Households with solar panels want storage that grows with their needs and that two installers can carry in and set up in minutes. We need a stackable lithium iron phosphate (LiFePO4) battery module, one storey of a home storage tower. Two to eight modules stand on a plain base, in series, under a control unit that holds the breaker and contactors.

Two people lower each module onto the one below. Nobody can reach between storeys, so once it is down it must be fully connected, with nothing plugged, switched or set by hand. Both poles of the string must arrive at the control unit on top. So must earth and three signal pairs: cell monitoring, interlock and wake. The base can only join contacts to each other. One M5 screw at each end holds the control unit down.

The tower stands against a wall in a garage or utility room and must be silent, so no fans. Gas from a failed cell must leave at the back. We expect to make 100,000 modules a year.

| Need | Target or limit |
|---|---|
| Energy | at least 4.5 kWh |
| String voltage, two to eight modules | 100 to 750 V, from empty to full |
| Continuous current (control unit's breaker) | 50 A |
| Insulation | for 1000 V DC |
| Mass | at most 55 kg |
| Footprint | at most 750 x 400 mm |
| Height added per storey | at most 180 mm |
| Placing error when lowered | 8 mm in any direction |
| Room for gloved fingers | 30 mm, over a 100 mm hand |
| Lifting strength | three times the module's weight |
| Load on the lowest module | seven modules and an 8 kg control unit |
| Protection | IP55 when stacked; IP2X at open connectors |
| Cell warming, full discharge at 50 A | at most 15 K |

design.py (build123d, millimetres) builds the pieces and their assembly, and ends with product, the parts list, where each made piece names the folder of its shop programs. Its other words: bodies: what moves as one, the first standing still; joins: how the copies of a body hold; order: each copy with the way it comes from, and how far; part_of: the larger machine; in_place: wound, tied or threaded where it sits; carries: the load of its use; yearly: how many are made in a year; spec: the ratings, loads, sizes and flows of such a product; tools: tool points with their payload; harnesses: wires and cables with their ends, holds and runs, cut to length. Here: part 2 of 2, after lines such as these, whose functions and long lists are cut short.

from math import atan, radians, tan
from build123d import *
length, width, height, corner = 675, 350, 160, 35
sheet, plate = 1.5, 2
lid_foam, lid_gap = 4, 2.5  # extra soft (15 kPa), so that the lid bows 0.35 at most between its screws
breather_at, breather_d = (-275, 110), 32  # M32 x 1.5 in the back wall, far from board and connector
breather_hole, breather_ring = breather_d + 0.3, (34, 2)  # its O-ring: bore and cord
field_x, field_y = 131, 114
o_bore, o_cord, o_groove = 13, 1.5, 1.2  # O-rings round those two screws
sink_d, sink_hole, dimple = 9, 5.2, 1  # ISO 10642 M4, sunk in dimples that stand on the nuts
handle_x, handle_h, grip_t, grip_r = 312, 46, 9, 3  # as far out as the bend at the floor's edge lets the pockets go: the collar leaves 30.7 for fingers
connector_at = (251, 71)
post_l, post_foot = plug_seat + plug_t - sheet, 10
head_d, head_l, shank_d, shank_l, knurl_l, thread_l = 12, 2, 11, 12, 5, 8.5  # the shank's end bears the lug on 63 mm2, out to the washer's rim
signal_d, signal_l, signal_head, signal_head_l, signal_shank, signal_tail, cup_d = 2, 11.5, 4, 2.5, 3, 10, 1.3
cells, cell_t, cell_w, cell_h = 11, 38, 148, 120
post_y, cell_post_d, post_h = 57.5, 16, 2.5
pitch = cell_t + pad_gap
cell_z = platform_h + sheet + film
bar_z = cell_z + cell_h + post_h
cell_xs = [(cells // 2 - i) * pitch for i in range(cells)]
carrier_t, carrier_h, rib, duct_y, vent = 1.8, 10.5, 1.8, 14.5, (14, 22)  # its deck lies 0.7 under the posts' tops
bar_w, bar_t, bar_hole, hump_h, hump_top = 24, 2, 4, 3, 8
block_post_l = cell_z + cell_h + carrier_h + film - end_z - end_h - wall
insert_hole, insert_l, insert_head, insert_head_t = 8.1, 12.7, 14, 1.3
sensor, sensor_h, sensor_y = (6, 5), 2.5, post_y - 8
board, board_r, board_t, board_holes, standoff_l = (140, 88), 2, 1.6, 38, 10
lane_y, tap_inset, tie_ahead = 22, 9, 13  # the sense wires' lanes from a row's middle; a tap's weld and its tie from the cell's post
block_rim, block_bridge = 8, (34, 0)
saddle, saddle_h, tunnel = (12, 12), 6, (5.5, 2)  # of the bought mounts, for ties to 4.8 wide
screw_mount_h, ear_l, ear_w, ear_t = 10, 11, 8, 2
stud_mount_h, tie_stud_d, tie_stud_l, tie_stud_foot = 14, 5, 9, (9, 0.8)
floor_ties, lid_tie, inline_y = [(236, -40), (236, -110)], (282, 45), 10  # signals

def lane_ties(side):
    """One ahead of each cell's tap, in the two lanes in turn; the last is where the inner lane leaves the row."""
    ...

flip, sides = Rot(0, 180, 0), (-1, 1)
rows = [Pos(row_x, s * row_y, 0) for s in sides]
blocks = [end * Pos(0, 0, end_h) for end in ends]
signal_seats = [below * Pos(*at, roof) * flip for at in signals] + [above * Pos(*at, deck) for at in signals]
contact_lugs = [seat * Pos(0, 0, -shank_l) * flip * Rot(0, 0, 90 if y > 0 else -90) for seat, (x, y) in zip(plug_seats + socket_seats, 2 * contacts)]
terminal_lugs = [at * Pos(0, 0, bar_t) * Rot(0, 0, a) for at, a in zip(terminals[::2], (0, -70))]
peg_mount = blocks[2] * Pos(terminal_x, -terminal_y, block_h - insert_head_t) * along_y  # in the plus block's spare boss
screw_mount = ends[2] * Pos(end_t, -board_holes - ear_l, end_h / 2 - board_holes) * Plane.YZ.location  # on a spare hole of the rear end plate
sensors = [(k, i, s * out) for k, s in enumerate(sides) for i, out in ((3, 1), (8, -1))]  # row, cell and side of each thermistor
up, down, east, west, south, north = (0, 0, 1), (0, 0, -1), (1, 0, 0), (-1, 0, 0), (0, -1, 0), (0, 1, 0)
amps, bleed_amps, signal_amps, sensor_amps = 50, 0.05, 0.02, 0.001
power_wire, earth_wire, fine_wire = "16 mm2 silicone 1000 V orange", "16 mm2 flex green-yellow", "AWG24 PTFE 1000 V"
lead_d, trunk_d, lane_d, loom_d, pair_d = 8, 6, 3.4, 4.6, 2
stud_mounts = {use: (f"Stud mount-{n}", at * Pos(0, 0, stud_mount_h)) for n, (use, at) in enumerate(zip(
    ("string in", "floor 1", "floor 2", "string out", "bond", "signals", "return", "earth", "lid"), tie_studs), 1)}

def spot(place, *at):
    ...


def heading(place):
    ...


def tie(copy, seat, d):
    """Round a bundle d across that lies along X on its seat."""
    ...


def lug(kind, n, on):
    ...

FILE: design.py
def lead(name, net, after, a, b, via, mount=None):
    """One core between two lugs. Live ones wear a braid, as they brush the rim while the lid is open."""
    live = net != "PE"
    return {"name": name, "after": after, "ends": {"a": a, "b": b}, "holds": {"tie": tie(*stud_mounts[mount], lead_d)} if mount else {},
            "runs": [{"via": ["a", *via, "b"], **({"cover": "orange braid"} if live else {})}],
            "wires": [[net, "a.1", "b.1", *([power_wire, amps] if live else [earth_wire])]]}


def header(n):
    return {"board": "Board-1", "ref": f"J{n}", "after": "Row bolt-1", "keyed": "by length: J2's plug doesn't reach J1, nor J4's J3"}


def sense_harness(k, name, tray, block, outer, inner, trunk):
    """A row's twelve taps and two thermistors, in two lanes outside the vent duct; outer and inner go on, sleeved, to the tie on the block.
    Each tap has a bow for the cells' swelling. Its crimped nickel tab, laser welded with the bars and covered with resin, is left off"""
    s, row, net, top = sides[k], rows[k], "AB"[k], bar_z + bar_t
    bars = [f"Terminal bar-{2 * k + 1}", *[f"Series bar-{(cells - 1) * k + i}" for i in range(1, cells)], f"Terminal bar-{2 * k + 2}"]
    tips, wires = {"board": header(k + 1)}, []
    holds = {"block": block, **{f"t{i}": tie(tray, row * Pos(*at, cell_z + cell_h + carrier_t + rib), lane_d) for i, at in enumerate(lane_ties(s))}}
    runs = [[f"t{i + 2}", 2 * pitch + 0.5, f"t{i}"] for i in range(cells - 2)] + [["t1", pitch + 0.5, f"t{cells}"]]
    runs += [{"via": via, "cover": "sleeve"} for via in (["t0", *outer, "block"], [f"t{cells}", *inner, "block"], ["block", *trunk, "board"])]
    for i, on in enumerate(bars):
        side, n = s * (-1) ** i, cells - i if k else i  # n counts from the row's minus
        x, free, hold = (cell_xs[i] - tap_inset, 40, i) if i < cells else (cell_xs[-1] + tap_inset, 60, i - 2)
        tips[f"tap{n}"] = {"on": on, "by": "weld", "at": spot(row, x, side * (post_y - tap_inset), top + 0.5), "out": [0, -side, 0]}
        runs += [[f"tap{n}", free, f"t{hold}"]]
        wires += [[f"{net}_W{n}", f"tap{n}.1", f"board.{n + 1}", f"{fine_wire} {'red' if n else 'black'}", bleed_amps]]
    for n, (_, i, side) in enumerate(sensors[2 * k:2 * k + 2], 1):
        tips[f"ntc{n}"] = {"on": f"Thermistor-{2 * k + n}", "by": "lead", "at": spot(row, cell_xs[i], side * (sensor_y - sensor[1] / 2), top + sensor_h / 2),
                           "out": [0, -side, 0], "row": east, "pitch": 1.5}
        runs += [[f"ntc{n}", 68, f"t{i - 1}"]]
        wires += [[f"{net}_{to}", f"ntc{n}.{pin}", f"board.{cells - 1 + 2 * n + pin}", f"{fine_wire} white", sensor_amps] for pin, to in ((1, f"NTC{n}"), (2, "T0"))]
    return {"name": name, "after": f"Thermistor-{2 * k + 1}", "ends": tips, "holds": holds, "runs": runs, "wires": wires}


def cups(on, seats, out, **more):
    """The solder cups of six signal contacts, which stand out of their potting. The shrink tube over each joint is left off"""
    pins = [spot(seat, 0, 0, -signal_tail) for seat in seats]
    return {"on": on, "by": "solder", "at": [*connector_at, pins[0][2]], "out": out, "pins": {str(n): at for n, at in enumerate(pins, 1)}, **more}


def pair(net, a, a_pins, b, b_pins):
    """A link of the daisy chain: plus, then minus."""
    return {"kind": "2x0.2 twisted pair, PTFE 1000 V", "d": pair_d, "from": a, "to": b,
            "cores": [[f"{net}_{pole}", str(p), str(q), colour, signal_amps] for pole, p, q, colour in zip("PM", a_pins, b_pins, ("blue", "white"))]}


# One latching plug parts the lid's signals. Its pins are numbered like the stacking connector's.
inline = {"by": "Micro-Fit 2x3", "at": [lid_tie[0], inline_y, height - sheet - stud_mount_h - loom_d / 2], "row": east}
chain_pins = (1, 4)
passed_on = [[net, f"cups.{n}", f"inline.{n}", f"{fine_wire} {colour}", signal_amps]
             for net, n, colour in (("INTERLOCK", 2, "violet"), ("INTERLOCK_BACK", 5, "grey"), ("WAKE", 3, "brown"), ("WAKE_BACK", 6, "black"))]
harnesses = [
    lead("String in", "STRING_IN", "Terminal screw-1", lug("Contact", 1, "Power pin-1"), lug("Terminal", 1, "Terminal bar-1"),
         [95, (261, -22, 46), "tie", 151, (274, -106, 85)], "string in"),
    lead("String out", "STRING_OUT", "Terminal screw-1", lug("Terminal", 2, "Terminal bar-3"), lug("Contact", 5, "Power socket-1"),
         [150, (270, 50, 108), "tie", 220, (280, -68, 110)], "string out"),
    lead("Return", "RETURN", "Float screw-1", lug("Contact", 2, "Power pin-2"), lug("Contact", 6, "Power socket-2"),
         [73, "tie", 215, (313, 129, 95), (282, 109, 87), (253, 137, 90), (254, 152, 126)], "return"),
    lead("Earth through", "PE", "Float screw-1", lug("Contact", 4, "Earth pin-2"), lug("Contact", 8, "Power socket-4"),
         [70, "tie", 260, (311, 125, 62), (269, 104, 70), (233, 140, 79), (236, 159, 123)], "earth"),
    lead("Earth to case", "PE", "Earth nut-1", lug("Contact", 3, "Earth pin-1"), lug("Earth", 1, "Earth stud-1"), [102, (260, -25, 22)]),
    lead("Earth to lid", "PE", "Earth nut-1", lug("Earth", 2, "Earth stud-1"), lug("Earth", 4, "Earth stud-2"),
         [100, (290, -150, 22), "tie", 240, (312, -74, 72), (308, -120, 110), (286, -152, 136)], "bond"),
    lead("Earth to socket", "PE", "Earth nut-2", lug("Earth", 3, "Earth stud-2"), lug("Contact", 7, "Power socket-3"), [94, (264, -25, 143)]),
    sense_harness(0, "Front row sense", "Carrier-1", tie("Terminal block-1", blocks[0] * Pos(*block_bridge, block_rim), trunk_d),
                  [55, (200, -98, 127)], [55, (200, -57, 127)], [85, (250, -92, 110)]),
    sense_harness(1, "Rear row sense", "Rear carrier-1", tie("Peg mount-1", peg_mount * Pos(0, 0, saddle_h), trunk_d),
                  [88, (200, 98, 129), (208, 78, 128)], [45, (200, 55, 135)], [120, (220, 0, 124), (240, -32, 98)]),
    {"name": "Case signals", "after": "Row bolt-1",
     "ends": {"cups": cups("Potting-1", signal_seats[:6], up, after="Potting-1"), "below": header(3), "above": header(4),
              "inline": {**inline, "out": south, "mates": "Lid signals.inline"}},
     "holds": {"fork": {"at": [*connector_at, 58], "along": up}, "wall": tie(*stud_mounts["signals"], loom_d),
               "row": tie("Screw mount-1", screw_mount * Pos(0, 0, screw_mount_h), loom_d),
               "floor1": tie(*stud_mounts["floor 1"], pair_d), "floor2": tie(*stud_mounts["floor 2"], pair_d)},
     "runs": [["cups", 23, "fork"], ["row", 58, (234, 4, 31), "above"], ["row", 74, (230, -6, 20), "floor1", 71, "floor2", 48, "below"],
              {"via": ["fork", 125, (295, 72, 92), "wall", 150, (302, -54, 128), "inline"], "cover": "grey braid"},
              {"via": ["fork", 100, (234, 70, 74), (218, 56, 44), "row"], "cover": "grey braid"}],
     "wires": passed_on, "cables": [pair("BELOW", "cups", chain_pins, "below", (1, 2)), pair("ABOVE", "inline", chain_pins, "above", (1, 2))]},
    {"name": "Lid signals", "after": "Collar screw-1",
     "ends": {"cups": cups("Potting-2", signal_seats[6:], down), "inline": {**inline, "out": north, "mates": "Case signals.inline"}},
     "holds": {"lid": tie(*stud_mounts["lid"], loom_d)},
     "runs": [{"via": ["cups", 70, (266, 71, 130), "lid", 27.5, "inline"], "cover": "grey braid"}],
     "wires": passed_on, "cables": [pair("ABOVE", "cups", chain_pins, "inline", chain_pins)]},
]


# ---- Product


def each(name, first, last=None):
    return [f"{name}-{n}" for n in (range(first, last + 1) if last else range(1, first + 1))]


def made(material, finish, **more):
    return {"material": material, "finish": finish, **more}


def thread(d, z0, z1, male=False, x=0):
    return {"male": male, "d": d, "pitch": {3: 0.5, 4: 0.7, 5: 0.8, 6: 1, 32: 1.5}[d], "from": [x, 0, z0], "to": [x, 0, z1]}


def bought(name, material, finish, *threads, **more):
    return {"bought": name, "material": material, "finish": finish, **({"threads": list(threads)} if threads else {}), **more}


def put(copies, side=up, travel=200):
    return {"put": [copies] if isinstance(copies, str) else copies, "from": list(side), "travel": travel}


case_steel, sponge, liner = made("steel DC01", "#f4f4f4 paint"), made("foam", "dark grey rubber"), made("PC V0", "black plastic")
nylon, blend, bar = made("PA6-GF30 V0", "black plastic"), made("PC-ABS V0", "black plastic"), made("aluminium 1350", "aluminium")
stainless = made("stainless steel 304", "stainless steel")
contact = made("copper CuCr1Zr", "silver", threads=[thread(5, -shank_l, thread_l - shank_l)])
made_pieces = {
    "Wall": case_steel, "Floor": case_steel, "Pocket half": case_steel, "Beam": case_steel, "Handle bracket": case_steel, "Rim": case_steel,
    "Lid": made("steel DC01", "#5a5a5c paint"), "Handle": made("aluminium A380", "#3a3a3c paint"),
    "Lid gasket": sponge, "Collar gasket": sponge, "Plug gasket": sponge, "Mating seal": sponge, "Cell pad": sponge,
    "Collar": made("PA6-GF30 V0", "#3a3a3c plastic"), "Socket housing": nylon, "Plug housing": nylon, "Pin cap": nylon, "Terminal block": nylon,
    "Socket sleeve": nylon, "Potting": made("cast epoxy", "black plastic"), "Top rail": made("galvanised steel DX51D", "zinc steel"),
    "Power pin": contact, "Earth pin": contact, "Power socket": {**contact, "material": "beryllium copper"},
    "Signal pin": made("brass C360", "gold"), "Signal socket": made("beryllium copper", "gold"),
    "Floor liner": liner, "Side liner": liner, "End liner": {**liner, "flexible": True}, "Row cover": liner, "Carrier": blend, "Rear carrier": blend,
    "End plate": made("aluminium 6063-T6", "aluminium"), "Band": stainless, "Band splice": stainless,
    "Series bar": bar, "Terminal bar": {**bar, "finish": "nickel"}, "Board": made("FR4", "green"),
}
zinc, tube_lug = ("mild steel S235", "zinc steel"), ("copper", "tin")
bought_pieces = {
    "Cell": bought("prismatic LiFePO4 cell 3.2 V 72 Ah, wrapped, with weld posts", "aluminium", "#2a5fb4 plastic", grams=1430),
    "Fuse": bought("bolted fuse 100 A 750 V DC 20 kA", "ceramic", "white ceramic", grams=90),
    "Thermistor": bought("NTC thermistor 10k, insulated", "epoxy", "black plastic", grams=0.15),
    "Suppressor": bought("aerosol fire suppressor, released at 170 C", "aluminium", "red paint", *[thread(4, -dimple, -13, x=x) for x in (-field_x, field_x)], grams=220),
    "Breather": bought("membrane breather and relief valve M32x1.5, opens 450 mm2 at 5 kPa", "PA6", "grey plastic", thread(breather_d, 0, -10, True), grams=25),
    "Breather nut": bought("gland lock nut M32x1.5", "brass", "nickel", thread(breather_d, 0, 5)),
    "Tie stud": bought("weld stud with fir-tree thread, 5 x 9", "mild steel S235", "copper"),
    "Stud mount": bought("push-on cable tie mount for a 5 mm stud, V0", "PA6", "white plastic"),
    "Peg mount": bought("fir-tree cable tie mount for an 8 mm hole, V0", "PA6", "white plastic"),
    "Screw mount": bought("screw-on cable tie mount, V0", "PA6", "white plastic"),
    "Lug sleeve": bought("heat-shrink sleeve 12/4 x 25, 1000 V", "HDPE", "black plastic"),
    "Block post": bought("hexagon spacer M4x25, male and female", *zinc, thread(4, 0, -10, True), thread(4, block_post_l, block_post_l - 12)),
    "Lid nut": bought("closed rivet nut M4 with sealed flat head", *zinc, thread(4, lid_gap - dimple - 0.3, -12)),
    "Handle nut": bought("closed rivet nut M6 with sealed spacer head", *zinc, thread(6, lid_gap - 0.3, -18)),
    "Float post": bought("flanged tapped weld stud M4, 8 x 6.5", "mild steel S235", "copper", thread(4, post_l, 0.5)),
    "Earth stud": bought("earthing weld stud M6x14", "mild steel S235", "copper", thread(6, 2, 16, True)),
    "Standoff": bought("insulating hexagon spacer M3x10, male and female", "PA6", "white plastic", thread(3, 0, -6, True), thread(3, standoff_l, standoff_l - 7)),
    "Insert": bought("heat-set insert M6, 8.7 x 12.7, with a 14 flange", "brass", "nickel", thread(6, 0, -insert_l)),
    **{f"{name} washer": bought(f"conical spring washer DIN 6796 M{d}", "spring steel", "zinc steel") for name, d in (("Contact", 5), ("Earth", 6), ("Terminal", 6))},
    "Float washer": bought("penny washer 4.3 x 16 x 1", *zinc),
    "Contact lug": bought("tube cable lug 16 mm2 M5", *tube_lug), "Terminal lug": bought("tube cable lug 16 mm2 M6", *tube_lug),
    "Earth lug": bought("tube cable lug 16 mm2 M6", *tube_lug),
    "Lid screw": {"bought": "ISO10642 M4x12", **stainless}, "Handle screw": {"bought": "ISO4762 M6x20", "finish": "black paint"},
    **{name: {"bought": size} for name, size in {
        "Beam nut": "CLINCH M6", "Row bolt": "ISO4762 M6x100", "Row washer": "ISO7089 M6", "Collar screw": "TAPPING 2.9x13",
        "Float screw": "ISO7045 M4x6", "Contact screw": "ISO4762 M5x10", "Earth nut": "ISO4032 M6", "Rail screw": "ISO7045 M4x10",
        "Terminal screw": "ISO4762 M6x16", "Board screw": "ISO7045 M3x6", "Mount screw": "ISO7045 M3x8", "Suppressor seal": f"ORING {o_bore}x{o_cord}",
        "Breather seal": "ORING {}x{}".format(*breather_ring)}.items()},
}

pins = each("Power pin", 2) + each("Earth pin", 2) + each("Signal pin", 6)
sockets = each("Power socket", 4) + each("Signal socket", 6)
joins = [  # seams and cell posts are laser welded, beams and brackets stitched, studs shot on; liners, pads and the mating seal are self-adhesive
    *[["Wall-1", c, "weld"] for c in ["Floor-1", "Rim-1", *each("Handle bracket", 2)]],
    *[["Floor-1", c, "weld"] for c in [*each("Pocket half", 4), *each("Beam", 2), *each("Float post", 4), "Earth stud-1"]],
    ["Lid-1", "Earth stud-2", "weld"], *[["Rim-1", c, "weld"] for c in each("Handle bracket", 2)],
    *[[c, f"Beam-{n // 4 + 1}", "press"] for n, c in enumerate(each("Beam nut", 8))],
    *[[c, "Rim-1", "crimp"] for c in each("Lid nut", 12) + each("Handle nut", 4)],  # upset behind the sheet
    *[[c, f"Handle bracket-{n // 2 + 1}", "crimp"] for n, c in enumerate(each("Handle nut", 4))],
    *[[f"Pocket half-{n}", f"Pocket half-{n + 1}", "weld"] for n in (1, 3)],
    *[[c, "Plug housing-1", "press"] for c in pins], *[[c, "Socket housing-1", "press"] for c in sockets],  # knurled
    *[[f"Pin cap-{n}", f"Power pin-{n}", "glue"] for n in (1, 2)],
    *[[c, "Socket housing-1", "glue"] for c in [*each("Socket sleeve", 4), "Potting-2"]], ["Potting-1", "Plug housing-1", "glue"],
    *[[a, b, "press"] for a, b in zip(each("Lug sleeve", 10), each("Contact lug", 8) + each("Terminal lug", 2))],  # shrunk on
    *[[a, b, "weld"] for a, b in zip(each("Band splice", 4), each("Band", 4))],
    *[[a, b, "weld"] for a, b in zip(["Pocket half-4", *2 * ["Floor-1"], *5 * ["Wall-1"], "Lid-1"], each("Tie stud", 9))],  # by capacitor discharge, which leaves the outside unmarked
    *[[a, b, "press"] for a, b in zip(each("Stud mount", 9), each("Tie stud", 9))], ["Peg mount-1", "Terminal block-3", "press"],
    *[[f"Insert-{n}", f"Terminal block-{n}", "press"] for n in (1, 2, 3, 4)],  # pushed in hot
    ["Mating seal-1", "Plug housing-1", "glue"], ["Floor liner-1", "Floor-1", "glue"],
    *[[f"Thermistor-{n + 1}", f"Series bar-{10 * k + i + 1}", "glue"] for n, (k, i, _) in enumerate(sensors)],
]
row_steps = []
for k, tray in enumerate(("Carrier-1", "Rear carrier-1")):
    row_cells, pads = each("Cell", cells * k + 1, cells * k + cells), each("Cell pad", 10 * k + 1, 10 * k + 10)
    bars = each("Series bar", 10 * k + 1, 10 * k + 10)
    plates, sheets, liners, bands, probes, poles, mounts, inserts = [
        each(c, 2 * k + 1, 2 * k + 2) for c in ("End plate", "End liner", "Side liner", "Band", "Thermistor", "Terminal bar", "Terminal block", "Insert")]
    stack = [plates[0], *[c for pair in zip([sheets[0], *pads], row_cells) for c in pair], sheets[1], plates[1]]
    joins += [[a, b, "glue"] for a, b in zip(stack, stack[1:])]
    joins += [[c, row_cells[n], "glue"] for c in [*liners, tray] for n in (0, 5, 10)]
    joins += [[c, row_cells[i + n], "weld"] for i, c in enumerate(bars) for n in (0, 1)]
    joins += [[poles[0], row_cells[0], "weld"], [poles[1], row_cells[-1], "weld"], [f"Row cover-{k + 1}", tray, "glue"]]
    joins += [[a, b, "tie"] for a in bands for b in plates]  # closed loops: the row is squeezed, and springs back into them
    row_steps += [{"group": f"loop {n}", "steps": [{"put": [f"Band-{n}"]}, put(f"Band splice-{n}", west, 20)]} for n in (2 * k + 1, 2 * k + 2)]
    row_steps += [{"group": f"row {k + 1}", "steps": [
        {"put": stack[:1]}, *[put(c, west, 30) for c in stack[1:]], put(liners[0], south, 20), put(liners[1], north, 20), *[put(f"@loop {2 * k + n}") for n in (1, 2)],
        put(mounts), put(each("Block post", 4 * k + 1, 4 * k + 4)), put(inserts + k * ["Peg mount-1"]), put(tray), put(bars + poles), put(probes),
        put(f"Row cover-{k + 1}"), put(f"Top rail-{k + 1}"), put(each("Rail screw", 4 * k + 1, 4 * k + 4)),
        *([put("Screw mount-1", east, 40), put("Mount screw-1", east, 40)] if k else
          [put(each("Standoff", 4), east, 40), put("Board-1", east, 40), put(each("Board screw", 4), east, 40)])]},
        put(f"@row {k + 1}")]


def sleeved(lugs, side=up):
    """Leads come with their lugs crimped on and the sleeves shrunk over them."""
    names = each("Contact lug", 8) + each("Terminal lug", 2)
    return [*[{"group": f"lug {n}", "steps": [{"put": [names[n - 1]]}, put(f"Lug sleeve-{n}", heading((contact_lugs + terminal_lugs)[n - 1]), 18)]} for n in lugs],
            *[put(f"@lug {n}", side) for n in lugs]]


product = {
    "name": "Stackable LiFePO4 battery module, 5 kWh",
    "yearly": 100000,
    "part_of": "home storage tower, whose control unit holds the breaker, contactors and precharge",
    "pieces": {**{name: {"folder": name.lower().replace(" ", "_"), **piece} for name, piece in made_pieces.items()}, **bought_pieces},
    "bodies": {"case": ["Wall-1"]},
    "joins": joins,
    "harnesses": harnesses,
    "order": [
        {"put": ["Floor-1"]}, put("Earth stud-1"), put(each("Float post", 4)),
        *[step for n in (1, 3) for step in ({"group": f"pocket {n}", "steps": [{"put": [f"Pocket half-{n + 1}"]}, put(f"Pocket half-{n}", east, 30)]}, put(f"@pocket {n}"))],
        *[step for n in (1, 2) for step in ({"group": f"beam {n}", "steps": [{"put": [f"Beam-{n}"]}, put(each("Beam nut", 4 * n - 3, 4 * n), down, 30)]}, put(f"@beam {n}"))],
        put("Tie stud-1", west, 30), put(each("Tie stud", 2, 3)), put("Wall-1"), put(each("Tie stud", 4, 6), west, 30), put(each("Tie stud", 7, 8), south, 30),
        {"group": "rim", "steps": [{"put": ["Rim-1"]}, put(each("Handle bracket", 2), down)]}, put("@rim"), put(each("Lid nut", 12) + each("Handle nut", 4)),
        put("Breather seal-1", north, 30), put("Breather-1", north, 30), put("Breather nut-1", south, 30),
        put(each("Stud mount", 2, 3)), {"put": each("Stud mount", 4, 6), "path": [[-50, 0, 0], [0, 0, 200]]},
        {"put": each("Stud mount", 7, 8), "path": [[0, -30, 0], [-30, 0, 0], [0, 0, 200]]}, put("Plug gasket-1"),
        {"group": "plug", "steps": [{"put": ["Plug housing-1"]}, put(pins, down, 50), put(each("Pin cap", 2), down, 30), put("Mating seal-1", down, 30),
                                    {"put": ["Potting-1"], "in_place": "poured"}, *sleeved((1, 2, 3, 4)), *[put(each(c, 4)) for c in ("Contact washer", "Contact screw")]]},
        put("@plug"), put(each("Float washer", 4)), put(each("Float screw", 4)), put("Stud mount-1", west, 30),
        *[put(c) for c in ("Earth lug-1", "Earth lug-2", "Earth washer-1", "Earth nut-1", "Floor liner-1")],
        *row_steps, put(each("Row washer", 8)), put(each("Row bolt", 8)),
        *sleeved([9]), put("Terminal washer-1"), put("Terminal screw-1"),
        put("Lid gasket-1"),  # a closed ring, so it is laid before any lead goes to the lid
        {"group": "lid", "steps": [
            {"put": ["Lid-1"]}, put(["Earth stud-2", "Tie stud-9"], down), put("Stud mount-9", down),
            put("Collar gasket-1"), put("Socket housing-1"), put(sockets), put(each("Socket sleeve", 4)),
            {"put": ["Potting-2"], "in_place": "poured"}, put("Collar-1"), put(each("Collar screw", 4), down),
            put(each("Suppressor seal", 2), down), put("Suppressor-1", down), put(each("Lid screw", 13, 14)),
            *sleeved((5, 6, 7, 8), down), *[put(each(c, 5, 8), down) for c in ("Contact washer", "Contact screw")],  # from here on the lid stands in its jig
            *[put(c, down) for c in ("Earth lug-3", "Earth lug-4", "Earth washer-2", "Earth nut-2")]]},
        *sleeved([10]), put("Terminal washer-3"), put("Terminal screw-3"),
        put("Fuse-1"), *[put(each(c, 4)[1::2]) for c in ("Terminal washer", "Terminal screw")],  # the service break: in after all leads, and out first
        put("@lid"), put(each("Lid screw", 12)), put(each("Handle", 2)), put(each("Handle screw", 4)),
    ],
    "carries": [{"on": ["Wall-1"], "newtons": 3400}],  # seven modules and the control unit
    "spec": {"size": [length, None, height + handle_h], "grams": 48400, "volts": 70.4, "amps": amps, "ka": 4, "watts_lost": 45, "cooling": "natural",
             "ip": 55,  # in the tower, with both connectors mated
             "loads": [{"on": c, "newtons": 950, "way": [0, 0, 1], "at": [s * handle_x, 0, height + handle_h - grip_t]} for c, s in zip(each("Handle", 2), sides)],
             "swap": {"pull": [0, 0, 1], "grip": "Handle-1", "live": False, "tools": True},
             "mates": [["Plug housing-1", "stacking plug"], ["Collar-1", "stacking socket"],
                       ["Terminal lug-1", "lug M6"], ["Earth stud-1", "stud M6"], ["Wall-1", "gland hole M32", [breather_at[0], width / 2, breather_at[1]], [0, 1, 0]]]},
}
